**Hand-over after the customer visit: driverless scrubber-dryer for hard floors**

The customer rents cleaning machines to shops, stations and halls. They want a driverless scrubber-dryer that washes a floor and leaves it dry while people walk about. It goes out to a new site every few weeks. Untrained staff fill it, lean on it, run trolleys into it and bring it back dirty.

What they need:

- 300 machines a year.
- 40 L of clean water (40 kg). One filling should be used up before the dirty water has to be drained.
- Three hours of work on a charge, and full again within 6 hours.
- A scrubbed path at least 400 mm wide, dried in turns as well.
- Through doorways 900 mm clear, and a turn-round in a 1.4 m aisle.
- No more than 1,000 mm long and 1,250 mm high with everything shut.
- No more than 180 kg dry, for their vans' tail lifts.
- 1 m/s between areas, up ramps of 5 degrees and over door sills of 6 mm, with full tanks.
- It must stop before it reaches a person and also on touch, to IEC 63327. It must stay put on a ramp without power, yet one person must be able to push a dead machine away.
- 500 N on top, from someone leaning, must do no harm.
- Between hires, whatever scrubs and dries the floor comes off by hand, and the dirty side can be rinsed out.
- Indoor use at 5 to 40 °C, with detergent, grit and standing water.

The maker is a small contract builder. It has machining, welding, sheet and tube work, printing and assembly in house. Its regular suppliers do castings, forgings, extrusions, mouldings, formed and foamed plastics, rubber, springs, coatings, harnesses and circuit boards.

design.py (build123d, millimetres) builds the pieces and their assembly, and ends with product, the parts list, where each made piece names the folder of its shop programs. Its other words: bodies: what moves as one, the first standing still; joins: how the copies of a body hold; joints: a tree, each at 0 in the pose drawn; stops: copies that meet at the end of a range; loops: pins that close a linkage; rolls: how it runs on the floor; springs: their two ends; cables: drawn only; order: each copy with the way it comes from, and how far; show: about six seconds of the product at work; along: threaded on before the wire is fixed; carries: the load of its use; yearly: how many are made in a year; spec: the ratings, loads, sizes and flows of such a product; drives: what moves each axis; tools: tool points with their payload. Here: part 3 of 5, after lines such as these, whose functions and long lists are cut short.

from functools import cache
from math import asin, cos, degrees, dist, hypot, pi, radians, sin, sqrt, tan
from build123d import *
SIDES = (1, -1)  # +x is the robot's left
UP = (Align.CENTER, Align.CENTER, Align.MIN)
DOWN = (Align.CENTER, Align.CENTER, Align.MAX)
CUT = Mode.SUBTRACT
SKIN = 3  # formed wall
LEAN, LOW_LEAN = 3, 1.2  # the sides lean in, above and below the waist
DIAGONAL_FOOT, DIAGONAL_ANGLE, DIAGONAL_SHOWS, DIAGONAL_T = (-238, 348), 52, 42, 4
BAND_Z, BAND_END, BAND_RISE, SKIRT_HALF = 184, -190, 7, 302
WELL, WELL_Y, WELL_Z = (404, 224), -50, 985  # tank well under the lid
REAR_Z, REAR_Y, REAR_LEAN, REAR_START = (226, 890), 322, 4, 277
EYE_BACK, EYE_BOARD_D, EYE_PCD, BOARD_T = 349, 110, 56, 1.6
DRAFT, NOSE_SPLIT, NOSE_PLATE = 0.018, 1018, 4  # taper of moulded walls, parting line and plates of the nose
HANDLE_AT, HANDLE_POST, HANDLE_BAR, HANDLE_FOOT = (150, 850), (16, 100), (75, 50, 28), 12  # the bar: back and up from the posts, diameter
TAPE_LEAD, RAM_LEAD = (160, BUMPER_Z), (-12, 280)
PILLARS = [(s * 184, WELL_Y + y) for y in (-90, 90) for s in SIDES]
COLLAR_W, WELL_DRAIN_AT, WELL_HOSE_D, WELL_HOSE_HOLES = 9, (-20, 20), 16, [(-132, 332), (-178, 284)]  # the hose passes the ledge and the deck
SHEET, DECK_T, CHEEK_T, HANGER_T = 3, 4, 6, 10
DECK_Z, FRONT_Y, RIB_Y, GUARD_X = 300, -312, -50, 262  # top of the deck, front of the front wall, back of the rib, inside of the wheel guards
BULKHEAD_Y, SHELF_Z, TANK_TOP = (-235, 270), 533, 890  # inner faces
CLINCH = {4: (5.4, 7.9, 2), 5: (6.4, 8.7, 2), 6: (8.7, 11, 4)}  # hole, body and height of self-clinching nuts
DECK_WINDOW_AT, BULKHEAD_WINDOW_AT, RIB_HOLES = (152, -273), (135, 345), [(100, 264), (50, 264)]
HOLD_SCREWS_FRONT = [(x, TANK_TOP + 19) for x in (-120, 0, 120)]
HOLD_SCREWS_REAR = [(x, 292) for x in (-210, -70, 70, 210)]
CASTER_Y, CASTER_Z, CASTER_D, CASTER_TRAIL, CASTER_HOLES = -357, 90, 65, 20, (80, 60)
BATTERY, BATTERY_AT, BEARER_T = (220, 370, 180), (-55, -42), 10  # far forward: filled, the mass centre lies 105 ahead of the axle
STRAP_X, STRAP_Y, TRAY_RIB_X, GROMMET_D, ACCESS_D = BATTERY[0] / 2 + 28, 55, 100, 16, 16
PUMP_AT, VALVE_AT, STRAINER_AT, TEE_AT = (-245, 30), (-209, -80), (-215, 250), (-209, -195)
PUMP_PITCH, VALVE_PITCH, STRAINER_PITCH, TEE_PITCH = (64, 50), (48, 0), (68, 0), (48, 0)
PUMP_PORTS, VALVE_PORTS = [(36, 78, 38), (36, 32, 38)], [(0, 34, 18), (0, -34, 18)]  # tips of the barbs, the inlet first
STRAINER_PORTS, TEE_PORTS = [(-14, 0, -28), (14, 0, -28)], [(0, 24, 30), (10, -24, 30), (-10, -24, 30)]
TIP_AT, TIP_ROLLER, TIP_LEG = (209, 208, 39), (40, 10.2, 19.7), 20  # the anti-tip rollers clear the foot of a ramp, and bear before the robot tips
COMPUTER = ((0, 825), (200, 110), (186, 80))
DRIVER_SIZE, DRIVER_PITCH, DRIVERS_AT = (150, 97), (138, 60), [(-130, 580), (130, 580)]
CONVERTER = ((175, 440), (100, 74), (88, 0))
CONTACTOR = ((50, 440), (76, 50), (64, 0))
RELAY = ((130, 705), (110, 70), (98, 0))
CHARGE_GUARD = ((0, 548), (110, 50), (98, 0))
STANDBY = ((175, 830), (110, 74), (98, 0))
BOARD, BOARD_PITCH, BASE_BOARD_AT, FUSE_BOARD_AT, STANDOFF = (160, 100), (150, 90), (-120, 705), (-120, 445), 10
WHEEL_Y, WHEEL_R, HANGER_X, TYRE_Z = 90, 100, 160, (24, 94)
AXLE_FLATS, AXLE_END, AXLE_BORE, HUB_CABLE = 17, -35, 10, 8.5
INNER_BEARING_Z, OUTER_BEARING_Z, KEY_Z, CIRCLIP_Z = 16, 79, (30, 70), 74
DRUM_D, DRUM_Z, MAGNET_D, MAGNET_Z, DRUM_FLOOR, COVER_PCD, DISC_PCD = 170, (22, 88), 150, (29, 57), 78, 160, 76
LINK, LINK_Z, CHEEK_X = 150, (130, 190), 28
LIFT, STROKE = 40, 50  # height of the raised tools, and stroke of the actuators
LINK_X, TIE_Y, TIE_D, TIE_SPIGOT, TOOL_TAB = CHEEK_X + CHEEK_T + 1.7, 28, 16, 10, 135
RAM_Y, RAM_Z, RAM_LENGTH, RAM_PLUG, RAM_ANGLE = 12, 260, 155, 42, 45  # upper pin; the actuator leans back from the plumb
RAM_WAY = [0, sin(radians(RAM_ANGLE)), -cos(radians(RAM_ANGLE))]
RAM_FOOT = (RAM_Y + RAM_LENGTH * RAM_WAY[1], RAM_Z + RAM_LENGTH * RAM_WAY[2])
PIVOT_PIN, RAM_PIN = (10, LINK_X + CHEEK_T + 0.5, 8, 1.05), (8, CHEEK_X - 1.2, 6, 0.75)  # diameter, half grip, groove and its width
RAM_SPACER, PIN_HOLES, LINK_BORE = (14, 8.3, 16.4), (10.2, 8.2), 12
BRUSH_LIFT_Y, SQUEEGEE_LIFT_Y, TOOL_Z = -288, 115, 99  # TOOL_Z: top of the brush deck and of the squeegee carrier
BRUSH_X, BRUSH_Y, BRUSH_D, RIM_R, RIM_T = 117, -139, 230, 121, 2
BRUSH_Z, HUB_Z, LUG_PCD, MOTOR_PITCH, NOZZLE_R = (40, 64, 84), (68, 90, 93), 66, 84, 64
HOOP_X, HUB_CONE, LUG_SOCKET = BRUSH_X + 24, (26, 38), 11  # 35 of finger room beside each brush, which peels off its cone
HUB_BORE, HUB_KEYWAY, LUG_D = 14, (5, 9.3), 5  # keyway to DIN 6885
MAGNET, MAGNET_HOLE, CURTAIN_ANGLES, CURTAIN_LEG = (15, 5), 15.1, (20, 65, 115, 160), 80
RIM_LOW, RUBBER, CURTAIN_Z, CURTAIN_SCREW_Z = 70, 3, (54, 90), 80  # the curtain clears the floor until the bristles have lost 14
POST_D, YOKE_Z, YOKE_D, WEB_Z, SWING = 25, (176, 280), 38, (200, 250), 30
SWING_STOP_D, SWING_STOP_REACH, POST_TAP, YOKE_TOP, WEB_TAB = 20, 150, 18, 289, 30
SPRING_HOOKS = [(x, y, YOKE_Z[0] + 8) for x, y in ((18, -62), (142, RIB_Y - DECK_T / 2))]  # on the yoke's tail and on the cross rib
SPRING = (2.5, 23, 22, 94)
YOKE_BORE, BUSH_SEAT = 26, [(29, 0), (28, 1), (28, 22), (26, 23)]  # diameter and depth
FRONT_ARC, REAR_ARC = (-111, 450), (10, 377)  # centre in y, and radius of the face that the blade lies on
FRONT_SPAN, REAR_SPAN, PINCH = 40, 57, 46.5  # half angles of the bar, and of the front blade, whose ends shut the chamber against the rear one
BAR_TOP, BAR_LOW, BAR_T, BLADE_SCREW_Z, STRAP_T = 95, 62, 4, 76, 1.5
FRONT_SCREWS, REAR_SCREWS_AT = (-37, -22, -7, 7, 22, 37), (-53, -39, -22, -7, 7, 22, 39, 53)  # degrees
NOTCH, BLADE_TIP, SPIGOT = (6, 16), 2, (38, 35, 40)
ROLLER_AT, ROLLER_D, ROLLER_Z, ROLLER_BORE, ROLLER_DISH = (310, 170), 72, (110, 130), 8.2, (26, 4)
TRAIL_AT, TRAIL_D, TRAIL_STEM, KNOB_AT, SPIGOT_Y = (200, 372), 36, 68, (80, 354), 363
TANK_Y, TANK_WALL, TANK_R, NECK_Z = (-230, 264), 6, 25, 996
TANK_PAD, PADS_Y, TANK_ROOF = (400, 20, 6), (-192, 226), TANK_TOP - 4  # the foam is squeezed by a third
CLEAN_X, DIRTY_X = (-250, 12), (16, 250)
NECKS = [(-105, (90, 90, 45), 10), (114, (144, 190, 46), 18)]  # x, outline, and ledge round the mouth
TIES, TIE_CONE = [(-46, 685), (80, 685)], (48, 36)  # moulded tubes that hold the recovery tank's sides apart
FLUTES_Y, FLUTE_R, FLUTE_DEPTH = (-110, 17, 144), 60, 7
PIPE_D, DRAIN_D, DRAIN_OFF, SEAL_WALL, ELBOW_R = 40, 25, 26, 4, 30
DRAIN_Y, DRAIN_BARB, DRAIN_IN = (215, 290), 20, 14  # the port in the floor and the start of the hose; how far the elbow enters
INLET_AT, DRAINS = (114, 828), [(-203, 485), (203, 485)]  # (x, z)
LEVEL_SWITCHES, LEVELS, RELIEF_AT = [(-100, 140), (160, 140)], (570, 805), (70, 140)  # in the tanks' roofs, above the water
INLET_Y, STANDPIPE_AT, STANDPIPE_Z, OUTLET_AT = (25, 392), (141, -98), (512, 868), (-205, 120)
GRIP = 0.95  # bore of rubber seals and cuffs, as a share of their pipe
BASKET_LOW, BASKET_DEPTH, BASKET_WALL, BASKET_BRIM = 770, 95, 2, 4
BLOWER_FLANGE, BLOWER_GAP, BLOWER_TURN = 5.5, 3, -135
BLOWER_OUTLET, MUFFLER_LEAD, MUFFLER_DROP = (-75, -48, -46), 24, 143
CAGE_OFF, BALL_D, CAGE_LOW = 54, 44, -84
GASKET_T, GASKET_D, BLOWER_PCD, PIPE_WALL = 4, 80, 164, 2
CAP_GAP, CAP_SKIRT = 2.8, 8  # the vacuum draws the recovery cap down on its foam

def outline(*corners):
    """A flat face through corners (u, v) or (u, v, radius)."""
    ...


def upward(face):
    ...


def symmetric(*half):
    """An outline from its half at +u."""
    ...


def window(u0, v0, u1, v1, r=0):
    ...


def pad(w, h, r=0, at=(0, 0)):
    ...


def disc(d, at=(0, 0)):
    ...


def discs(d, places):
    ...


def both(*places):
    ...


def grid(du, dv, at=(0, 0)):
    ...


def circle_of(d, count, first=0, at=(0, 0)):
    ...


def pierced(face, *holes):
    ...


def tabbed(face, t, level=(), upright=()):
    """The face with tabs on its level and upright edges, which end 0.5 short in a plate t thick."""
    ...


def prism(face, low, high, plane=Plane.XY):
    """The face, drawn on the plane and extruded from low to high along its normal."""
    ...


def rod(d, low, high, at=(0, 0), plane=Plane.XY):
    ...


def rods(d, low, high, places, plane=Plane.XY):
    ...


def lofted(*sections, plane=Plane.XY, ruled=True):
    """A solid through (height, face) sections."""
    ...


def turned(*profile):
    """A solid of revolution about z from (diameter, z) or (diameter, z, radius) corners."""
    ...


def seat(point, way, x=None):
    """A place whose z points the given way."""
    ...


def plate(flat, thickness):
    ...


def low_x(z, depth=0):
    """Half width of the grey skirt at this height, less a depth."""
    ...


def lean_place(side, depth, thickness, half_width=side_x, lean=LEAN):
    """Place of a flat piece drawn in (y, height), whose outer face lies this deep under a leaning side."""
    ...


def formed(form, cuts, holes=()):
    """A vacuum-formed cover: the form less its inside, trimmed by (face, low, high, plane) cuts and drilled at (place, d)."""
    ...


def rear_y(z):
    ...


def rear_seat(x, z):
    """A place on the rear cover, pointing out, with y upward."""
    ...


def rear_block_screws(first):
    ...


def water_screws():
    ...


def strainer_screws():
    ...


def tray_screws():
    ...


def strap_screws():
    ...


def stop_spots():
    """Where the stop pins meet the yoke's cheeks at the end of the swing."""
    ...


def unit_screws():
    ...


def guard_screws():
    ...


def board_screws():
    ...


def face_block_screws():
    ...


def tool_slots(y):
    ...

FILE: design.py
@cache
def make_ram():
    """Linear actuator; the rear eye is the origin and the motor lies at -x."""
    with BuildPart() as ram:
        add(prism(window(-60, -22, 22, 22, 22), 14, 44))
        fillet(ram.edges().group_by(Axis.Z)[0] + ram.edges().group_by(Axis.Z)[-1], 2.5)
        add(prism(pierced(outline((-10, 15), (-10, -10, 10), (10, -10, 10), (10, 15)), disc(PIN_HOLES[1])), -10, 10, Plane.XZ))
        add([turned((20.2, 44), (33, 44), (33, 124), (36, 124), (36, 138), (20.2, 138)), Pos(-38, 0) * turned((0, 44), (34, 44), (34, 102, 3), (0, 102)), rod(10, 8, 14, (-RAM_PLUG, 0))])
    return ram.part


@cache
def make_ram_rod():
    with BuildPart() as ram_rod:
        add(turned((0, 44), (20, 44), (20, RAM_LENGTH + 8), (18, RAM_LENGTH + 9), (0, RAM_LENGTH + 9)))
        add(rod(PIN_HOLES[1], -11, 11, (0, RAM_LENGTH), Plane.XZ), mode=CUT)
    return ram_rod.part


# ---------------------------------------------------------------- brush deck


def brush_centres():
    return both((BRUSH_X, BRUSH_Y))


def brush_deck_flat():
    r = RIM_R + 6
    return pierced(pad(2 * (HOOP_X + r), 2 * r, r, (0, BRUSH_Y)), *tool_slots(BRUSH_LIFT_Y), *discs(40.3, brush_centres()), *discs(8, both((BRUSH_X, BRUSH_Y - NOZZLE_R))),
                   *discs(6.6, [p for at in brush_centres() for p in grid(MOTOR_PITCH, MOTOR_PITCH, at)]))


@cache
def make_brush_deck():
    return plate(brush_deck_flat(), DECK_T)


def curtain_seats(r):
    """Screw places round one half of the deck, about the centre of its bow, pointing out."""
    ways = [(sin(radians(a)), -cos(radians(a)), 0) for a in (0, *CURTAIN_ANGLES, 180)]
    return [seat((r * u - (CURTAIN_LEG if abs(u) < 0.1 else 0), r * v, CURTAIN_SCREW_Z), (u, v, 0)) for u, v, _ in ways]


def half_hoop(r, t, low, high, hole):
    def shape(radius, end):
        return outline((end, -radius), (radius, -radius, radius), (radius, radius, radius), (end, radius))

    with BuildPart() as hoop:
        add(prism(pierced(shape(r + t, 0.5 - HOOP_X), shape(r, -HOOP_X)), low, high))
        add([at * rod(hole, -1, t + 1) for at in curtain_seats(r)], mode=CUT)
    return hoop.part


def deck_hoops():
    return {"rim": (RIM_R, RIM_T, RIM_LOW, TOOL_Z - DECK_T, 4.5), "curtain": (RIM_R + RIM_T, RUBBER, *CURTAIN_Z, 4.5)}


@cache
def make_deck_rim():
    return half_hoop(*deck_hoops()["rim"])


@cache
def make_curtain():
    return half_hoop(*deck_hoops()["curtain"])


@cache
def make_brush_motor():
    with BuildPart() as motor:
        add(prism(pierced(pad(102, 102, 9), disc(40), *discs(6.6, grid(MOTOR_PITCH, MOTOR_PITCH))), TOOL_Z, TOOL_Z + 8))
        add(Pos(0, 0, TOOL_Z) * turned((17.1, -3), (40, -3), (40, 0), (90, 0), (90, 58), (100, 60), (100, 66), (96, 66), (96, 138), (100, 138), (100, 152, 5), (0, 152), (0, 30.2), (17.1, 30.2)))
        add(prism(pad(30, 20, 3, (0, 225)), 40, 58, Plane.XZ))  # socket
    return motor.part


@cache
def make_brush_shaft():
    with BuildPart() as shaft:
        add(turned((6, HUB_Z[0] + 0.5), (13, HUB_Z[0] + 0.5), (HUB_BORE - 0.04, HUB_Z[0] + 1), (HUB_BORE - 0.04, HUB_Z[2]), (17, HUB_Z[2]), (17, TOOL_Z + 30), (0, TOOL_Z + 30), (0, 86), (6, 86)))
        add(prism(window(-2.45, HUB_Z[0] + 2, 2.45, HUB_Z[2] - 2, 2.4), 5, 9, Plane.YZ))  # key
    return shaft.part


def brush_hub_profile():
    """Below and above the flange, each from the bore outward."""
    low, flange, high = HUB_Z
    return [(HUB_CONE[0], low), (HUB_CONE[1], BRUSH_Z[2]), (88, BRUSH_Z[2]), (88, flange)], [(30, high), (30, flange), (88, flange)]


@cache
def make_brush_hub():
    below, above = brush_hub_profile()
    with BuildPart() as hub:
        add(turned((HUB_BORE, HUB_Z[0]), *below, *above[-2::-1], (HUB_BORE, HUB_Z[2])))
        add([prism(window(0, -HUB_KEYWAY[0] / 2, HUB_KEYWAY[1], HUB_KEYWAY[0] / 2), 60, 100), *rods(LUG_D, 60, 100, circle_of(LUG_PCD, 3))], mode=CUT)  # the heads of three screws are the lugs
        add(rods(MAGNET_HOLE, 60, 100, circle_of(LUG_PCD, 3, 60)), mode=CUT)
    return hub.part


@cache
def make_brush_block():
    tips, low, high = BRUSH_Z
    with BuildPart() as block:
        add(turned((140, low), (BRUSH_D - 16, low), (BRUSH_D, tips), (140, tips)))
        with PolarLocations(0, 24):
            add(prism(window(60, -2, 120, 2), tips, low - 3), mode=CUT)
        add(turned((HUB_CONE[1] + 0.4, high), (HUB_CONE[0] + 0.4, HUB_Z[0]), (HUB_CONE[0] + 0.4, low),
                   (BRUSH_D - 10, low), (BRUSH_D - 10, high - 6, 3), (150, high), (142, high), (138, high - 9), (116, high - 9), (112, high)))
        add(rods(LUG_SOCKET, high - 8, high, circle_of(LUG_PCD, 3)) + rods(8, low, high, circle_of(2 * NOZZLE_R, 8)), mode=CUT)
        add(Pos(0, 0, high - 2) * ring(88, 44, 2), mode=CUT)
    return block.part


@cache
def make_brush_plate():
    return plate(pierced(disc(88), disc(44), *discs(LUG_SOCKET, circle_of(LUG_PCD, 3))), 2)


@cache
def make_nozzle():
    with BuildPart() as nozzle:
        add(turned((0, -9), (8, -9), (8, 14), (9, 14), (7, 22), (0, 22)))
        extrude(hexagon(12), amount=5)
        add(rod(4, -9, 22), mode=CUT)
    return nozzle.part


# ---------------------------------------------------------------- squeegee


def swing_post_profile():
    """From the lower end and from the upper end to the collar."""
    low, under = YOKE_Z[0] - 1.5, DECK_Z - DECK_T
    return ([(POST_D - 2, low), (POST_D - 0.05, low + 1), (POST_D - 0.05, YOKE_Z[1] + 2), (40, YOKE_Z[1] + 2)],
            [(POST_D - 1, DECK_Z - 0.5), (POST_D, DECK_Z - 1), (POST_D, under), (40, under)])


@cache
def make_swing_post():
    lower, upper = swing_post_profile()
    low, high = lower[0][1], upper[0][1]
    with BuildPart() as post:
        add(turned((0, low), *lower, *upper[::-1], (0, high)))
        for d, depth in ((8, POST_TAP), (6.8, POST_TAP + 4)):
            add([rod(d, low, low + depth), rod(d, high - depth, high)], mode=CUT)
    return post.part


@cache
def make_swing_stop():
    with BuildPart() as stop:
        Cylinder(SWING_STOP_D / 2, 20 + DECK_T, align=UP)
    return stop.part


@cache
def make_yoke_tube():
    length = YOKE_Z[1] - YOKE_Z[0]
    with BuildPart() as tube:
        add(turned(*BUSH_SEAT, *[(d, length - depth) for d, depth in BUSH_SEAT[::-1]], (YOKE_D, length), (YOKE_D, 0)))
    return tube.part


def yoke_web_flat():
    return pierced(tabbed(window(-CHEEK_X, -26, CHEEK_X, 48), CHEEK_T, upright=both((CHEEK_X, WEB_TAB))), disc(YOKE_D + 0.3))


@cache
def make_yoke_web():
    return plate(yoke_web_flat(), CHEEK_T)


def yoke_tail_flat():
    (x, y, _), half = SPRING_HOOKS[0], CHEEK_X + CHEEK_T + 5
    shape = symmetric((x + 7, y - 8, 4), (x + 7, y + 8, 4), (x - 6, y + 8, 2), (x - 6, -44, 4), (half, -22, 5), (half, 30, 5))
    return pierced(shape, disc(YOKE_D + 0.3), *discs(5.5, both((x, y))))


@cache
def make_yoke_tail():
    return plate(yoke_tail_flat(), DECK_T)


@cache
def make_centring_spring():
    wire, outside, *_ = SPRING
    return ring(outside, outside - 2 * wire, dist(*SPRING_HOOKS))


def carrier_flat():
    x, y = KNOB_AT
    shape = symmetric((42, SQUEEGEE_LIFT_Y + RAM_FOOT[0] - 22, 6), (42, 304, 10), (x + 20, 334, 15), (x + 20, y + 16, 5), (x - 30, y + 16, 5), (x - 50, 338, 15))
    return pierced(shape, *tool_slots(SQUEEGEE_LIFT_Y), *[window(s * x - 3.3, y - 3.3, s * x + 3.3, y + 30, 3.3) for s in SIDES])  # open slots: the bar breaks away


@cache
def make_carrier():
    return plate(carrier_flat(), DECK_T)


def sector(centre, inner, outer, half):
    """Part of a ring about (0, centre), reaching this angle to each side of +y."""
    ends = [[(r * sin(radians(a)), centre + r * cos(radians(a))) for a in (-half, 0, half)] for r in (inner, outer)]
    return upward(Face(Wire([Edge.make_three_point_arc(*ends[0]), Edge.make_line(ends[0][2], ends[1][2]), Edge.make_three_point_arc(*ends[1][::-1]), Edge.make_line(ends[1][0], ends[0][0])])))


def arc_seat(centre, r, angle, z, sense=1):
    way = Vector(sin(radians(angle)), cos(radians(angle)))
    return seat(Vector(0, centre, z) + way * r, way * sense, Vector(0, 0, 1).cross(way * sense))


def bar_top_flat():
    cover = RUBBER + STRAP_T
    with BuildSketch() as top:
        add(sector(REAR_ARC[0], 250, REAR_ARC[1] + cover, REAR_SPAN + 3))
        add(disc(2 * (FRONT_ARC[1] - cover), (0, FRONT_ARC[0])), mode=CUT)
        for s in SIDES:
            add([Pos(s * ROLLER_AT[0], ROLLER_AT[1]) * Rot(0, 0, s * 12) * window(-20, -15, 20, 62, 14), pad(32, 74, 15, (s * TRAIL_AT[0], TRAIL_AT[1] - 21))])
        add([disc(34, (0, SPIGOT_Y)), *discs(CLINCH[6][0], both(KNOB_AT)), *discs(8.4, both(TRAIL_AT))], mode=CUT)
    return upward(top.sketch.face())


@cache
def make_bar_top():
    return plate(bar_top_flat(), BAR_T)


def bowed_strip(centre, r, t, half, low, high, angles, hole, flare=0, notches=()):
    """A rolled strip of inner radius r, with screw holes; a blade's ends flare toward the floor, and it may be notched."""
    with BuildPart() as strip:
        add(prism(sector(centre, r, r + t, half), low, high))
        cuts = [arc_seat(centre, r, a, BLADE_SCREW_Z) * rod(hole, -1, t + 1) for a in angles]
        cuts += [arc_seat(centre, r, a, low) * prism(pad(*NOTCH), -1, t + 1) for a in notches]
        for s in SIDES * bool(flare):
            run = r * radians(flare) / 2
            cuts.append(arc_seat(centre, r, s * (half - flare / 2), (low + high) / 2 + BLADE_TIP) * prism(outline((-2 * s * run, low - high), (2 * s * run, high - low), (-2 * s * run - s * 5, high - low)), -4, t + 1))
        add(cuts, mode=CUT)
    return strip.part


def squeegee_strips():
    """Sizes of the walls, blades and straps."""
    (fc, fr), (rc, rr), top = FRONT_ARC, REAR_ARC, BAR_TOP - BAR_T
    return {"front wall": (fc, fr, BAR_T, FRONT_SPAN, BAR_LOW, top, FRONT_SCREWS, 4),
            "rear wall": (rc, rr - BAR_T, BAR_T, REAR_SPAN, BAR_LOW, top, REAR_SCREWS_AT, 4),
            "front blade": (fc, fr - RUBBER, RUBBER, PINCH, LIFT, top, FRONT_SCREWS, 4.5, 0, (-40, -29, -17, -6, 6, 17, 29, 40)),
            "rear blade": (rc, rr, RUBBER, REAR_SPAN + 10, LIFT, top, REAR_SCREWS_AT, 4.5, 6),
            "front strap": (fc, fr - RUBBER - STRAP_T, STRAP_T, PINCH - 1, BAR_LOW, top - 2, FRONT_SCREWS, 4.5),
            "rear strap": (rc, rr + RUBBER, STRAP_T, REAR_SPAN, BAR_LOW, top - 2, REAR_SCREWS_AT, 4.5)}


@cache
def make_bar_front():
    return bowed_strip(*squeegee_strips()["front wall"])


@cache
def make_bar_rear():
    return bowed_strip(*squeegee_strips()["rear wall"])


@cache
def make_front_blade():
    return bowed_strip(*squeegee_strips()["front blade"])


@cache
def make_rear_blade():
    return bowed_strip(*squeegee_strips()["rear blade"])


@cache
def make_front_strap():
    return bowed_strip(*squeegee_strips()["front strap"])


@cache
def make_rear_strap():
    return bowed_strip(*squeegee_strips()["rear strap"])


@cache
def make_spigot():
    return ring(*SPIGOT)


@cache
def make_roller_boss():
    return ring(16, 6, ROLLER_Z[0] - BAR_TOP)


def roller_profile():
    height = ROLLER_Z[1] - ROLLER_Z[0] - 0.3
    return [(ROLLER_D - 7, height), (ROLLER_D - 2, height - 1.5), (ROLLER_D, height - 4), (ROLLER_D, 4), (ROLLER_D - 2, 1.5), (ROLLER_D - 7, 0)]


@cache
def make_guard_roller():
    profile = roller_profile()
    with BuildPart() as roller:
        add(turned((ROLLER_BORE, profile[0][1]), *profile, (ROLLER_BORE, 0)))
        add(rod(ROLLER_DISH[0], profile[0][1] - ROLLER_DISH[1], profile[0][1]), mode=CUT)
    return roller.part


@cache
def make_trail_fork():
    """Rigid caster on an M8 stem with a setting knob; the origin is on its axle."""
    top = TRAIL_D / 2 + 3
    with BuildPart() as fork:
        add(prism(outline((-10, top + 4), (-7, -7, 6), (7, -7, 6), (10, top + 4)), -10, 10, Plane.YZ))
        add(prism(pad(15, 40), -10, top), mode=CUT)
        add([rod(6, -9, 9, (0, 0), Plane.YZ), rod(8, top + 4, TRAIL_STEM)])
    return fork.part


@cache
def make_trail_wheel():
    with BuildPart() as wheel:
        add(turned((6.1, -7.2), (TRAIL_D, -7.2, 3), (TRAIL_D, 7.2, 3), (6.1, 7.2)))
    return wheel.part


@cache
def star_knob(d, thread, stud):
    with BuildPart() as knob:
        add(turned((0, 0), (14, 0), (14, d / 4), (d, 0.4 * d), (d, 0.65 * d, 3), (0, 0.65 * d)))
        add(rods(0.28 * d, 0, d, circle_of(1.06 * d, 7)), mode=CUT)
        add(rod(thread, -stud, 0) if stud else rod(thread, 0, 14), mode=Mode.ADD if stud else CUT)
    return knob.part


# ---------------------------------------------------------------- tanks, water and vacuum


def neck_plan(k, grow=0):
    x, (w, d, r), _ = NECKS[k]
    return disc(w + 2 * grow, (x, WELL_Y)) if w == d == 2 * r else pad(w + 2 * grow, d + 2 * grow, r + grow, (x, WELL_Y))

@cache
def tank_form(k, inset):
    """The clean (0) or the recovery tank (1): a rounded box with flutes in its long sides, and a neck."""
    xs, top = (CLEAN_X, DIRTY_X)[k], TANK_ROOF - inset
    form = prism(window(xs[0] + inset, TANK_Y[0] + inset, xs[1] - inset, TANK_Y[1] - inset), SHELF_Z + inset, top)
    form = form.fillet(TANK_R - inset, form.edges())
    form = form.cut(*rods(2 * (FLUTE_R + inset), 500, 900, [(x + s * (FLUTE_DEPTH - FLUTE_R), y) for x, s in zip(xs, SIDES) for y in FLUTES_Y]))
    if k:
        (mouth, waist), a, b = [d + 2 * inset for d in TIE_CONE], xs[0] + inset, xs[1] - inset
        tie = turned((0, a), (mouth, a), (waist, NECKS[k][0]), (mouth, b), (0, b))
        form = form.cut(*[seat((0, y, z), (1, 0, 0)) * tie for y, z in TIES]).solids()[0]
        form = form.fillet(8 - inset, [edge for face in form.faces().filter_by(Axis.X) for wire in face.inner_wires() for edge in wire.edges()])
    neck = prism(neck_plan(k, -inset), 870, NECK_Z - inset)
    form = form.fuse(neck.fillet(7 - inset, neck.edges().group_by(Axis.Z)[-1])).solids()[0]
    return form.fillet((4.6, 5.4)[k] if inset else 0.3, [edge for face in form.faces().filter_by(Axis.Z) for wire in face.inner_wires() for edge in wire.edges()])


def tank_ports(k):
    """Drilled ports (place, diameter) of a tank."""
    ports = [(at, DRAIN_D + 2 * SEAL_WALL) for at in (floor_port(DRAINS[k][0], DRAIN_Y[0]), Pos(*LEVEL_SWITCHES[k], TANK_ROOF))]
    if k:
        return ports + [(at, PIPE_D + 2 * SEAL_WALL) for at in (rear_port(*INLET_AT), floor_port(*STANDPIPE_AT))] + [(Pos(*RELIEF_AT, TANK_ROOF), DRAIN_D + 2 * SEAL_WALL)]
    return ports + [(floor_port(*OUTLET_AT), 20)]


def rear_port(x, z):
    return seat((x, TANK_Y[1], z), (0, 1, 0), (-1, 0, 0))


def floor_port(x, y):
    return seat((x, y, SHELF_Z), (0, 0, -1), (-1, 0, 0))


def tank_mouth(k):
    return (neck_plan(k, -NECKS[k][2]), NECK_Z - 12, NECK_Z + 5, Plane.XY)


def tank(k):
    with BuildPart() as vessel:
        add(tank_form(k, 0))
        add([tank_form(k, TANK_WALL).fuse(prism(*tank_mouth(k)))], mode=CUT)
        add([at * rod(d, -TANK_WALL - 1, 1) for at, d in tank_ports(k)], mode=CUT)
    return vessel.part


@cache
def make_clean_tank():
    return tank(0)


@cache
def make_recovery_tank():
    return tank(1)


def filler_cap_profile():
    """The spigot and the grip, each from its end to the brim."""
    _, (neck, *_), ledge = NECKS[0]
    plug = neck - 2 * ledge - 1
    return [(plug - 4, -16), (plug, -12), (plug, 0), (neck, 0)], [(28, 28), (32, 26), (32, 6), (neck, 6)]


@cache
def make_filler_cap():
    """Lies loose in the mouth, so that the tank breathes; the shut lid keeps it in."""
    below, above = filler_cap_profile()
    with BuildPart() as cap:
        add(turned((0, below[0][1]), *below, *above[::-1], (0, above[0][1])))
    return cap.part


@cache
def recovery_cap_form(inset, past=0):
    """Its skirt fits loosely over the neck; the origin lies under its crown."""
    past += inset > 0
    w, d, r = NECKS[1][1]
    form = lofted(*[(z, pad(w + 2 * out, d + 2 * out, r + out)) for z in (-CAP_SKIRT - past, SKIN - inset) for out in [SKIN - inset - z / 8]])
    return form.fillet(8 - inset, form.edges().group_by(Axis.Z)[-1])


def recovery_cap_holes():
    return [(Pos(0, 0, SKIN), 6.2)]


@cache
def make_recovery_cap():
    return formed(recovery_cap_form, [], recovery_cap_holes())


def cap_gasket_flat():
    return pierced(neck_plan(1, -5), neck_plan(1, -13))


@cache
def make_cap_gasket():
    return plate(cap_gasket_flat(), GASKET_T)


@cache
def tank_seal(d):
    with BuildPart() as seal:
        add(turned((GRIP * d, 3), (d + 18, 3, 1), (d + 18, 0), (d + 2 * SEAL_WALL, 0), (d + 2 * SEAL_WALL, -8), (d + 4, -12), (GRIP * d, -12)))
    return seal.part


@cache
def make_standpipe():
    return ring(PIPE_D, PIPE_D - 2 * PIPE_WALL, STANDPIPE_Z[1] - STANDPIPE_Z[0])


@cache
def make_inlet_pipe():
    return ring(PIPE_D, PIPE_D - 2 * PIPE_WALL, INLET_Y[1] - INLET_Y[0])


@cache
def make_float_cage():
    """Sits on the standpipe and turns its mouth downward, where the rising ball shuts it."""
    at = (-CAGE_OFF, 0)
    with BuildPart() as cage:
        add([prism(window(-CAGE_OFF - 26, -26, 26, 26, 26), -3, 34), rod(PIPE_D + 6, -22, 0), rod(52, CAGE_LOW, 0, at)])
        add(prism(window(-CAGE_OFF - 23, -23, 23, 23, 23), 3, 31), mode=CUT)
        add([rod(PIPE_D + 0.2, -22, 0), rod(46, CAGE_LOW, -3, at)], mode=CUT)
        add([rod(PIPE_D - 2 * PIPE_WALL, -1, 4), rod(34, -4, 4, at), rod(4.4, -27, 27, (-CAGE_OFF, CAGE_LOW + 6), Plane.XZ)], mode=CUT)
        for a in (30, 90, 150):
            add(Pos(*at) * Rot(0, 0, a) * prism(window(-8.5, CAGE_LOW + 14, 8.5, -7, 4), -28, 28, Plane.XZ), mode=CUT)  # wide, so that the draught leaves the ball lying
    return cage.part


@cache
def make_float_ball():
    with BuildPart() as ball:
        Sphere(BALL_D / 2)
    return ball.part


def basket_plan(inset):
    """It fills the rear of the recovery tank's mouth."""
    _, (w, d, r), ledge = NECKS[1]
    less = ledge + 0.5
    return pad(w - 2 * (less + inset), BASKET_DEPTH - 2 * inset, r - less - inset, (0, d / 2 - less - BASKET_DEPTH / 2))


def basket_form(inset):
    return lofted(*[(z, basket_plan(inset - DRAFT * z)) for z in (BASKET_LOW - NECK_Z + inset, BASKET_WALL)])


@cache
def basket_moulding():
    low, y = BASKET_LOW - NECK_Z, basket_plan(0).center().Y
    with BuildPart() as basket:
        add([basket_form(0), prism(basket_plan(-BASKET_BRIM), 0, BASKET_WALL)])
        add(basket_form(BASKET_WALL), mode=CUT)
        add([prism(pad(4, 24, 1.5, (u, y + s * 15)), low - 1, low + 3) for u in range(-32, 33, 8) for s in SIDES], mode=CUT)
    return basket.part


def basket_holes():
    """(place, diameter) of the window that faces the inlet pipe, the air's way out, and two finger holes."""
    box = basket_plan(0).bounding_box()
    rows = [(0, INLET_AT[1] - NECK_Z, 1, PIPE_D + 8), (0, -75, -1, PIPE_D + 8), (15, -24, -1, 22), (-15, -24, -1, 22)]
    return [(seat((x, (box.max.Y if s > 0 else box.min.Y) + s * DRAFT * z, z), (0, s, 0)), d) for x, z, s, d in rows]


@cache
def make_basket():
    """Hangs loose by its brim in the tank's mouth, and lifts straight out."""
    with BuildPart() as basket:
        add(basket_moulding())
        add([at * rod(d, -5, 2) for at, d in basket_holes()], mode=CUT)
    return basket.part


def elbow(d, bore, lead, r, angle, tail):
    """A tube along z that bends toward +y."""
    section, axis = pierced(disc(d), disc(bore)), Axis((0, r, lead), (-1, 0, 0))
    return prism(section, 0, lead).fuse(Solid.revolve(Pos(0, 0, lead) * section, angle, axis), prism(section, lead, lead + tail).rotate(axis, angle)), axis


@cache
def make_inlet_elbow():
    with BuildPart() as cuff:
        add(elbow(PIPE_D + 6, GRIP * PIPE_D, 20, 26, 90, 36)[0])
    return cuff.part


@cache
def make_drain_elbow():
    """Empties a tank through its floor; a bead keeps it in its seal."""
    lead, tail = SHELF_Z + DRAIN_IN - DRAINS[0][1] - ELBOW_R, DRAIN_Y[1] - DRAIN_Y[0] - ELBOW_R
    tube, axis = elbow(DRAIN_D, 17, lead, ELBOW_R, 90, tail)
    with BuildPart() as fitting:
        add([tube, turned((20, 0), (DRAIN_D + 0.4, 0), (DRAIN_D + 1.5, 2), (20, 2)), prism(pierced(disc(DRAIN_BARB), disc(17)), lead + tail, lead + tail + 22).rotate(axis, 90)])
    return fitting.part


@cache
def make_drain_hose():
    """From the elbow through the rear cover and up it, with the plug in its end."""
    angle = 90 - REAR_LEAN
    lead = rear_y(DRAINS[0][1] + ELBOW_R) + (DRAIN_OFF - ELBOW_R) / cos(radians(REAR_LEAN)) - DRAIN_Y[1]
    tube, axis = elbow(DRAIN_D, GRIP * DRAIN_BARB, lead, ELBOW_R, angle, 315)
    with BuildPart() as hose:
        add([tube, (Pos(0, 0, lead + 300) * turned((0, 0), (31, 0), (31, 22), (35, 22), (35, 32, 2), (0, 32))).rotate(axis, angle)])
    return hose.part


def plug_stem():
    """From the flange of a push-in fitting to the bead that keeps it in its seal."""
    return [(30, 3), (DRAIN_D, 3), (DRAIN_D, -12), (DRAIN_D + 1.5, -12), (DRAIN_D - 2, -16)]


@cache
def level_switch(k):
    level = LEVELS[k] - TANK_ROOF
    with BuildPart() as switch:
        add(turned((0, 22), (10, 22), (10, 12), (30, 12), *plug_stem(), (10, -16), (10, level + 12), (20, level + 12, 2), (20, level - 12, 2), (0, level - 12)))
    return switch.part


@cache
def make_relief_valve():
    with BuildPart() as valve:
        add(turned((0, 36), (36, 36, 3), (36, 14), (30, 12), *plug_stem(), (18, -16), (18, 12), (0, 12)))
        add([prism(pad(10, 12, 2, (0, 24)), -20, 20, plane) for plane in (Plane.XZ, Plane.YZ)], mode=CUT)
    return valve.part


@cache
def make_outlet():
    with BuildPart() as outlet:
        add(turned((6, -TANK_WALL), (20, -TANK_WALL), (20, 0), (36, 0), (36, 5), (16, 8), (9, 14), (9, 30), (6, 30)))
    return outlet.part


def blower_studs():
    return circle_of(BLOWER_PCD, 3, 30 + BLOWER_TURN, STANDPIPE_AT)


def blower_gasket_flat():
    """Its rim is squeezed between blower and shelf, and its bore grips the standpipe."""
    return pierced(disc(GASKET_D), disc(GRIP * PIPE_D))


@cache
def make_blower_gasket():
    return plate(blower_gasket_flat(), GASKET_T)


@cache
def make_blower():
    """Hangs by its inlet flange; the outlet points to -x."""
    with BuildPart() as blower:
        extrude(pierced(disc(BLOWER_PCD + 16), disc(PIPE_D + 6), *discs(5.5, circle_of(BLOWER_PCD, 3, 30))), amount=-BLOWER_FLANGE)
        add(turned((PIPE_D + 6, -5), (145, -5), (145, -72, 8), (100, -76), (100, -120), (88, -124), (88, -158, 6), (0, -158), (0, -50), (PIPE_D + 6, -50)))
        add(rod(38, -95, 0, BLOWER_OUTLET[1:], Plane.YZ))
        add([rod(32, -95, 0, BLOWER_OUTLET[1:], Plane.YZ).fuse(rod(120, -58, -34))], mode=CUT)
    return blower.part


@cache
def make_muffler():
    """Turns the damp exhaust down through the deck."""
    tube, axis = elbow(44, 32, MUFFLER_LEAD, ELBOW_R, 90, MUFFLER_DROP)
    with BuildPart() as muffler:
        add([tube, (Pos(0, 0, MUFFLER_LEAD) * turned((40, 4), (70, 10, 3), (70, 120, 3), (40, 126))).rotate(axis, 90)])
        add(rod(GRIP * 38, 0, 20), mode=CUT)
    return muffler.part


def water_unit(foot, pitch, bodies, ports):
    """A body on a foot, with barbs along y: the inlet points rearward, the outlets forward."""
    with BuildPart() as unit:
        extrude(pierced(pad(*foot, 5), *discs(4.5, grid(*pitch))), amount=4)
        add([*bodies, *[seat(at, (0, 1 if k else -1, 0)) * rod(9, 0, 24) for k, at in enumerate(ports)]])
    return unit.part


@cache
def make_pump():
    head = [prism(pad(52, 62, 10, (0, 38)), -68, -25, Plane.XZ), prism(pad(44, 14, 6, (22, 38)), -62, -48, Plane.XZ)]
    return water_unit((78, 70), PUMP_PITCH, [prism(pad(40, 60), 4, 14), rod(54, -25, 65, (0, 36), Plane.XZ), *head], PUMP_PORTS)


@cache
def make_valve():
    return water_unit((60, 30), VALVE_PITCH, [prism(pad(30, 30, 4), 4, 30), prism(pad(28, 34, 4), 30, 66)], VALVE_PORTS)


@cache
def make_strainer():
    """Hangs under the deck's rear corner, where a hand shuts its cock and unscrews its bowl over the floor."""
    cock = [rod(14, 20, 34, (0, 20), Plane.XZ), prism(pad(8, 40, 3, (0, 32)), 34, 42, Plane.XZ)]
    barbs = [rod(9, z, 0, (x, y)) for x, y, z in STRAINER_PORTS]
    return water_unit((80, 40), STRAINER_PITCH, [turned((0, 4), (54, 4), (54, 45), (48, 45), (44, 110, 8), (0, 110)), *cock, *barbs], [])


@cache
def make_hose_tee():
    return water_unit((60, 20), TEE_PITCH, [prism(pad(34, 14, 3), 4, 38)], TEE_PORTS)


# ---------------------------------------------------------------- standard parts


def hexagon(across):
    return outline(*circle_of(across / cos(pi / 6), 6))


@cache
def ring(outer, bore, height):
    with BuildPart() as part:
        Cylinder(outer / 2, height, align=UP)
        Cylinder(bore / 2, height, align=UP, mode=CUT)
    return part.part


def headed(d, length, head, socket):
    """A screw below z = 0, with the head's outline above it and a hexagon socket."""
    top = head[-1][1]
    with BuildPart() as screw:
        add(turned((0, -length), (0.8 * d, -length), (d, 0.1 * d - length), (d, 0), *head, (0, top)))
        add(prism(hexagon(socket), top - 0.35 * d, top), mode=CUT)
    return screw.part


@cache
def button_screw(d, length):
    across = {3: 5.7, 4: 7.6, 5: 9.5, 6: 10.5, 8: 14}[d]
    return headed(d, length, [(across, 0), (across, 0.1 * d), (0.8 * across, 0.37 * d), (0.45 * across, 0.55 * d)], 0.62 * d)


@cache
def cap_screw(d, length):
    across = {3: 5.5, 4: 7, 5: 8.5, 6: 10, 8: 13}[d]
    return headed(d, length, [(across, 0), (across, 0.9 * d), (0.9 * across, d)], 0.8 * d)


@cache
def shoulder_screw(d, length):
    thread, reach, across, head = {8: (6, 11, 13, 5.5), 10: (8, 13, 16, 7)}[d]
    return headed(thread, reach, [(d, 0), (d, length), (across, length), (across, length + head - 1), (across - 2, length + head)], d / 2)


@cache
def tapping_screw(d, length):
    with BuildPart() as screw:
        add(turned((0, -length), (0.2 * d, -length), (d, 0.8 * d - length), (d, 0), (1.9 * d, 0), (1.9 * d, 0.48 * d), (1.24 * d, 0.83 * d), (0, 0.83 * d)))
        add(prism((pad(d, 0.2 * d) + pad(0.2 * d, d)).face(), 0.4 * d, d), mode=CUT)
    return screw.part


@cache
def nut(d, across, height):
    return plate(pierced(hexagon(across), disc(d)), height)


@cache
def lock_nut(d):
    across, body, height = {4: (7, 3.2, 5), 5: (8, 4.7, 6.2), 6: (10, 5.2, 7), 8: (13, 6.8, 9.2), 16: (24, 14.8, 19.6)}[d]
    with BuildPart() as part:
        extrude(pierced(hexagon(across), disc(d)), amount=body)
        add(turned((d, body), (0.94 * across, body), (0.8 * across, height), (d, height)))
    return part.part


@cache
def clinch_nut(d):
    shank, body, height = CLINCH[d]
    with BuildPart() as part:
        add(turned((d, -0.9), (shank, -0.9), (shank, 0), (body, 0), (body, height), (d, height)))
    return part.part


@cache
def standoff():
    with BuildPart() as part:
        extrude(hexagon(5.5), amount=STANDOFF)
        Cylinder(1.5, 6, align=DOWN)
        add(rod(3, 3, STANDOFF), mode=CUT)
    return part.part


@cache
def dowel(d, length):
    with BuildPart() as part:
        Cylinder(d / 2, length, align=UP)
        chamfer(part.edges().filter_by(GeomType.CIRCLE), 0.08 * min(d, length / 2))
    return part.part


@cache
def bush(bore, outside, length, flange, rim):
    with BuildPart() as part:
        add(turned((bore + 0.04, -rim), (flange, -rim), (flange, 0), (outside, 0), (outside, length - rim - 0.5), (outside - 0.6, length - rim), (bore + 0.04, length - rim)))
    return part.part


@cache
def open_ring(outside, groove, thickness, mouth):
    """A retaining ring, open toward +x."""
    return plate(pierced(disc(outside), disc(groove), window(0, -mouth / 2, outside, mouth / 2)), thickness)


@cache
def shaft_seal(bore, outside, width):
    with BuildPart() as part:
        add(turned((bore, 0), (outside, 0), (outside, width), (outside - 3, width), (outside - 3, 1.5), (bore + 5, 1.5), (bore + 5, width - 1), (bore + 2, width - 1), (bore, width - 2), (bore + 2, 1.5)))
    return part.part


@cache
def grommet(hole, bore, t=DECK_T):
    with BuildPart() as part:
        add(turned((bore, -2), (hole + 5, -2, 1), (hole + 5, 0), (hole, 0), (hole, t), (hole + 3, t), (hole + 1, t + 2), (bore, t + 2)))
    return part.part


@cache
def edge_trim(size, t):
    """A rubber channel round the edge of an opening."""
    def loop(grow):
        return pad(size[0] + 2 * grow, size[1] + 2 * grow, size[2] + grow)

    with BuildPart() as trim:
        add(prism(pierced(loop(1.5), loop(-2)), -1.5, t + 1.5))
        add(prism(pierced(loop(3), loop(0)), 0, t), mode=CUT)
    return trim.part


# ---------------------------------------------------------------- places of all copies

HERE, FLIP = [Pos()], Rot(180, 0, 0)


def across(y):
    """Place of a plate drawn in (x, z), whose back lies at y."""
    return Pos(0, y) * Plane.XZ.location


def pair(x, t, at=Pos()):
    """Places of two plates drawn in (y, z), whose inner faces lie at x to each side."""
    return [at * Pos(u, 0) * Plane.YZ.location for u in (x, -x - t)]


def on(places, z=0, at=Pos(), turn=Pos()):
    return [at * Pos(u, v, z) * turn for u, v in places]


def under(places, z=0, at=Pos()):
    return on(places, z, at, FLIP)


def each(hosts, places):
    return [host * at for host in hosts for at in places]


def forward(x, front, z):
    return across(-front) * Pos(x, z)


def frame_places():
    front, rear = across(BULKHEAD_Y[0]), across(BULKHEAD_Y[1] + SHEET)
    tips, tray_z = [seat((s * TIP_AT[0], *TIP_AT[1:]), (-s, 0, 0)) for s in SIDES], DECK_Z + BEARER_T
    return {
        "Deck": [Pos(0, 0, DECK_Z - DECK_T)], "Front wall": [across(FRONT_Y + DECK_T)], "Cross rib": [across(RIB_Y)],
        "Hanger": pair(HANGER_X - HANGER_T, HANGER_T), "Gusset": [Pos(0, WHEEL_Y) * Rot(0, 0, a) * across(DECK_T / 2) for a in (0, 180)],
        "Wheel guard": pair(GUARD_X, SHEET), "Side post": [lean_place(s, SKIN, DECK_T, low_x, LOW_LEAN) for s in SIDES],
        "Caster plate": [Pos(0, 0, CASTER_Z)], "Tray rib": pair(TRAY_RIB_X, DECK_T), "Slot roof": [Pos(0, 0, BAND_Z)], "Frame cheek": pair(CHEEK_X, CHEEK_T),
        "Front bulkhead": [front], "Rear bulkhead": [rear], "Side frame": [lean_place(s, SKIN + DIAGONAL_T, SHEET) for s in SIDES],
        "Shelf": [Pos(0, 0, SHELF_Z - SHEET)], "Post plate": [Pos(0, 0, DECK_Z)],
        "Tip leg": pair(TIP_AT[0], HANGER_T), "Tip roller": each(tips, [Pos(0, 0, 0.15)]), "Tip screw": tips,
        "Handle post": under(both(HANDLE_AT), SHEET, rear), "Handle web": pair(HANDLE_AT[0] - DECK_T / 2, DECK_T),
        "Deck nut": under(strap_screws(), DECK_Z - DECK_T), "Unit nut": under(unit_screws(), 0, front),
        "Rear nut": on(guard_screws(), SHEET, rear) + on(rear_block_screws(2), TANK_TOP), "Ledge nut": under(HOLD_SCREWS_REAR, TANK_TOP - SHEET),
        "Hold-down nut": under(HOLD_SCREWS_FRONT, -SHEET, front), "Face nut": under(face_block_screws(), TANK_TOP), "Tank pad": under([(0, y) for y in PADS_Y], TANK_TOP),
        "Hold-down": [Pos(0, 0, TANK_TOP)], "Pillar": on(PILLARS, TANK_TOP),
        "Hold-down screw": on(HOLD_SCREWS_FRONT, SHEET, front) + on(HOLD_SCREWS_REAR, TANK_TOP + SHEET),
        "Battery bearer": on([BATTERY_AT], DECK_Z), "Battery tray": on([BATTERY_AT], tray_z), "Battery stop": on(tray_screws()[:2], tray_z + SHEET, turn=Rot(0, 0, 180)),
        "Battery tray screw": on(tray_screws()[:2], tray_z + 2 * SHEET) + on(tray_screws()[2:], tray_z + SHEET),
        "Battery strap": [Pos(BATTERY_AT[0], STRAP_Y, tray_z + SHEET + BATTERY[2] + 1)], "Battery strap screw": on(strap_screws(), DECK_Z + 2),
    }


def wheel_places():
    hubs = [seat((s * HANGER_X, WHEEL_Y, WHEEL_R), (s, 0, 0), (0, 0, 1)) for s in SIDES]
    heights = {"Axle": 0, "Drum": 0, "Hub cover": 0, "Tyre": 0, "Stator": 0, "Magnet ring": 0, "Brake": 0, "Brake disc": 0, "Encoder reader": 0, "Axle key": 0,
               "Encoder ring": DRUM_Z[0] + 3, "Circlip": CIRCLIP_Z, "Shaft seal": INNER_BEARING_Z - 9, "Axle washer": -HANGER_T - 3, "Axle sleeve": AXLE_END,
               "Cover bearing inner": INNER_BEARING_Z, "Cover bearing outer": INNER_BEARING_Z, "Drum bearing inner": OUTER_BEARING_Z, "Drum bearing outer": OUTER_BEARING_Z}
    caster = Pos(0, CASTER_Y)
    return {
        **{name: each(hubs, [Pos(0, 0, z)]) for name, z in heights.items()},
        "Hub cover screw": each(hubs, under(circle_of(COVER_PCD, 6), INNER_BEARING_Z)), "Brake disc screw": each(hubs, on(circle_of(DISC_PCD, 3), DRUM_Z[1])),
        "Caster top": [caster], "Caster fork": [caster], "Caster wheel": [caster * seat((0, CASTER_TRAIL, CASTER_D / 2), (s, 0, 0)) for s in SIDES],
        "Caster screw": under(grid(*CASTER_HOLES), CASTER_Z - 4, caster), "Caster nut": on(grid(*CASTER_HOLES), CASTER_Z + CHEEK_T, caster),
        "Axle nut": each(hubs, under([(0, 0)], -HANGER_T - 3)),
    }


def lift_places():
    lifts = [Pos(0, BRUSH_LIFT_Y), Pos(0, SQUEEGEE_LIFT_Y)]
    links = each(lifts, [Pos(0, 0, z) * Rot(degrees(asin(LIFT / 2 / LINK)), 0, 0) for z in LINK_Z])
    pivots, eyes = each(links, on([(0, 0), (0, LINK)])), each(lifts, [Pos(0, RAM_Y, RAM_Z), Pos(0, *RAM_FOOT)])
    rams = each(lifts, [seat((0, RAM_Y, RAM_Z), tuple(RAM_WAY), (0, RAM_WAY[2], -RAM_WAY[1]))])

    def sideways(x=0, sides=(1,)):
        return [seat((s * x, 0, 0), (s, 0, 0), (0, 1, 0)) for s in sides]

    return {
        "Tool cheek": each(lifts, pair(CHEEK_X, CHEEK_T)), "Link": each(links, pair(LINK_X, CHEEK_T)), "Link tie": each(links, each([Pos(0, TIE_Y)], sideways())),
        "Link bush": each(links, [Pos(0, y) * at for at in sideways(LINK_X, SIDES) for y in (0, LINK)]),
        "Pivot pin": each(pivots, sideways()), "Pivot clip": each(pivots, sideways(PIVOT_PIN[1])),
        "Actuator": rams, "Actuator rod": rams, "Actuator pin": each(eyes, sideways()), "Actuator clip": each(eyes, sideways(RAM_PIN[1], SIDES)),
        "Actuator spacer": each(eyes, sideways(RAM_PIN[1] - 0.2 - RAM_SPACER[2], SIDES)),
    }


def brush_places():
    axes = on(brush_centres())
    halves = [at * Rot(0, 0, a) for at, a in zip(on(both((HOOP_X, BRUSH_Y))), (0, 180))]
    return {
        "Brush deck": [Pos(0, 0, TOOL_Z - DECK_T)], "Deck rim": halves, "Curtain": halves,
        "Curtain washer": each(halves, curtain_seats(RIM_R + RIM_T + RUBBER)), "Curtain screw": each(halves, curtain_seats(RIM_R + RIM_T + RUBBER + 1)),
        **dict.fromkeys(("Brush motor", "Brush shaft", "Brush hub", "Brush block"), axes),
        "Brush motor screw": each(axes, on(grid(MOTOR_PITCH, MOTOR_PITCH), TOOL_Z + 8)), "Drive lug": each(axes, under(circle_of(LUG_PCD, 3), BRUSH_Z[2])),
        "Brush motor nut": each(axes, under(grid(MOTOR_PITCH, MOTOR_PITCH), TOOL_Z - DECK_T)), "Nozzle nut": each(axes, under([(0, -NOZZLE_R)], TOOL_Z - DECK_T)),
        "Curtain nut": each(halves, each(curtain_seats(RIM_R - 0.04), [FLIP])),
        "Brush magnet": each(axes, on(circle_of(LUG_PCD, 3, 60), BRUSH_Z[2])), "Brush plate": on(brush_centres(), BRUSH_Z[2] - 2),
        "Hub washer": under(brush_centres(), HUB_Z[0]), "Hub screw": under(brush_centres(), HUB_Z[0] - 1.6), "Nozzle": each(axes, [Pos(0, -NOZZLE_R, TOOL_Z)]),
    }


def spring_ends():
    return [[[s * x, y, z] for x, y, z in SPRING_HOOKS] for s in SIDES]


def squeegee_places():
    (front, front_r), (rear, rear_r), cover = FRONT_ARC, REAR_ARC, RUBBER + STRAP_T
    axle_z = LIFT + 2 + TRAIL_D / 2
    return {
        **dict.fromkeys(("Swing post", "Bar front", "Bar rear", "Front blade", "Rear blade", "Front strap", "Rear strap"), HERE),
        "Post screw": [Pos(0, 0, DECK_Z + CHEEK_T)], "Swing stop": under(stop_spots(), DECK_Z),
        "Yoke tail": [Pos(0, 0, SPRING_HOOKS[0][2] - DECK_T / 2)], "Centring spring": [seat(Vector(*a), Vector(*b) - Vector(*a)) for a, b in spring_ends()],
        "Yoke tube": [Pos(0, 0, YOKE_Z[0])], "Yoke web": [Pos(0, 0, z) for z in WEB_Z], "Yoke cheek": pair(CHEEK_X, CHEEK_T),
        "Yoke bush": [Pos(0, 0, YOKE_Z[0]), Pos(0, 0, YOKE_Z[1]) * FLIP], "Yoke washer": [Pos(0, 0, YOKE_Z[0] - 1.5) * FLIP], "Yoke screw": [Pos(0, 0, YOKE_Z[0] - 4.5) * FLIP],
        "Carrier": [Pos(0, 0, BAR_TOP)], "Bar top": [Pos(0, 0, BAR_TOP - BAR_T)], "Spigot": [Pos(0, SPIGOT_Y, BAR_TOP)],
        "Bar nut": under(both(KNOB_AT), BAR_TOP - BAR_T), "Bar knob": on(both(KNOB_AT), TOOL_Z),
        "Blade screw": [arc_seat(front, front_r - cover, a, BLADE_SCREW_Z, -1) for a in FRONT_SCREWS] + [arc_seat(rear, rear_r + cover, a, BLADE_SCREW_Z) for a in REAR_SCREWS_AT],
        "Roller boss": on(both(ROLLER_AT), BAR_TOP), "Guard roller": on(both(ROLLER_AT), ROLLER_Z[0]), "Roller screw": on(both(ROLLER_AT), ROLLER_Z[0]),
        "Trail fork": on(both(TRAIL_AT), axle_z), "Trail wheel": on(both(TRAIL_AT), axle_z, turn=Rot(0, 90, 0)),
        "Trail nut": under(both(TRAIL_AT), BAR_TOP - BAR_T), "Trail lock nut": on(both(TRAIL_AT), BAR_TOP), "Trail knob": on(both(TRAIL_AT), axle_z + TRAIL_STEM - 14),
    }


def water_places():
    clean, dirty = [[at for at, _ in tank_ports(k)] for k in (0, 1)]
    caps = [Pos(x, WELL_Y, NECK_Z) for x, *_ in NECKS]
    cap, well = caps[1] * Pos(0, 0, CAP_GAP), on([WELL_DRAIN_AT], WELL_Z)
    cage, blower, inlet = Pos(*STANDPIPE_AT, STANDPIPE_Z[1]), Pos(*STANDPIPE_AT, SHELF_Z - SHEET - BLOWER_GAP) * Rot(0, 0, BLOWER_TURN), Pos(INLET_AT[0], 0, INLET_AT[1])
    cuff, drains = inlet * seat((0, INLET_Y[1] - 20, 0), (0, 1, 0), (0, 0, -1)), [Pos(0, DRAIN_Y[1] - TANK_Y[1]) * rear_port(*at) for at in DRAINS]
    return {
        "Clean tank": HERE, "Recovery tank": HERE, "Filler cap": caps[:1], "Recovery cap": [cap],
        "Cap gasket": [Pos(0, 0, NECK_Z + CAP_GAP - GASKET_T)], "Cap knob": [cap * Pos(0, 0, SKIN)], "Cap nut": [cap * FLIP],
        "Filler collar": [Pos(0, 0, WELL_Z)], "Recovery collar": [Pos(0, 0, WELL_Z)], "Well drain": well, "Drain flange": well,
        "Drain seal": [clean[0], dirty[0]], "Drain elbow": each([clean[0], dirty[0]], [Pos(0, 0, -DRAIN_IN)]), "Drain hose": drains, "Drain clamp": each(drains, [Pos(0, 0, 6)]),
        "Switch seal": [clean[1], dirty[1], dirty[4]], "Level switch": [clean[1]], "Full switch": [dirty[1]], "Relief valve": dirty[4:],
        "Pipe seal": [*dirty[2:4], rear_seat(*INLET_AT)], "Tank outlet": clean[2:],
        "Standpipe": [Pos(*STANDPIPE_AT, STANDPIPE_Z[0])], "Float cage": [cage],
        **{name: [cage * seat((-CAGE_OFF, s * 26, CAGE_LOW + 6), (0, s, 0))] for name, s in zip(("Cage screw", "Cage nut"), SIDES)},
        "Float ball": [cage * Pos(-CAGE_OFF, 0, CAGE_LOW + 8 + BALL_D / 2)],
        "Inlet pipe": [inlet * seat((0, INLET_Y[0], 0), (0, 1, 0))], "Basket": caps[1:], "Inlet elbow": [cuff], "Inlet clamp": [cuff * Pos(0, 0, 5)],
        "Blower": [blower], "Blower gasket": under([STANDPIPE_AT], SHELF_Z - SHEET), "Muffler": [blower * seat(BLOWER_OUTLET, (-1, 0, 0), (0, 1, 0))],
        "Blower stud": under(blower_studs(), SHELF_Z), "Blower spacer": under(blower_studs(), SHELF_Z - SHEET), "Blower nut": under(blower_studs(), blower.position.Z - BLOWER_FLANGE),
        "Pump": on([PUMP_AT], DECK_Z), "Valve": on([VALVE_AT], DECK_Z), "Strainer": under([STRAINER_AT], DECK_Z - DECK_T), "Hose tee": on([TEE_AT], DECK_Z),
        "Pump screw": on(water_screws(), DECK_Z + 4) + under(strainer_screws(), DECK_Z - DECK_T - 4),
    }


def electric_places():
    wall, back = across(BULKHEAD_Y[0] - SHEET), across(BULKHEAD_Y[1] + SHEET)
    return {
        "Battery": on([BATTERY_AT], DECK_Z + BEARER_T + SHEET), "Motor driver": on(DRIVERS_AT, 0, wall), "Unit screw": on(unit_screws(), 3, wall) + under(guard_screws(), -3, back),
        "Charge guard": under(CHARGE_GUARD[:1], 0, back), "Rib grommet": on(both(*RIB_HOLES), 0, across(RIB_Y)),
        "Deck trim": on(both(DECK_WINDOW_AT), DECK_Z - DECK_T), "Bulkhead trim": on(both(BULKHEAD_WINDOW_AT), -SHEET, wall),
        **{name: on(unit[:1], 0, wall) for name, unit in (("Computer", COMPUTER), ("Converter", CONVERTER), ("Contactor", CONTACTOR), ("Safety relay", RELAY), ("Standby pack", STANDBY))},
        "Base board": on([BASE_BOARD_AT], STANDOFF, wall), "Fuse board": on([FUSE_BOARD_AT], STANDOFF, wall),
        "Grommet": under((RAM_LEAD, TAPE_LEAD), 0, across(FRONT_Y)), "Ledge grommet": [Pos(*WELL_HOSE_HOLES[0], TANK_TOP) * FLIP], "Hose grommet": [Pos(*WELL_HOSE_HOLES[1], DECK_Z) * FLIP],
        "Standoff": on(board_screws(), 0, wall), "Board screw": on(board_screws(), STANDOFF + BOARD_T, wall),
    }
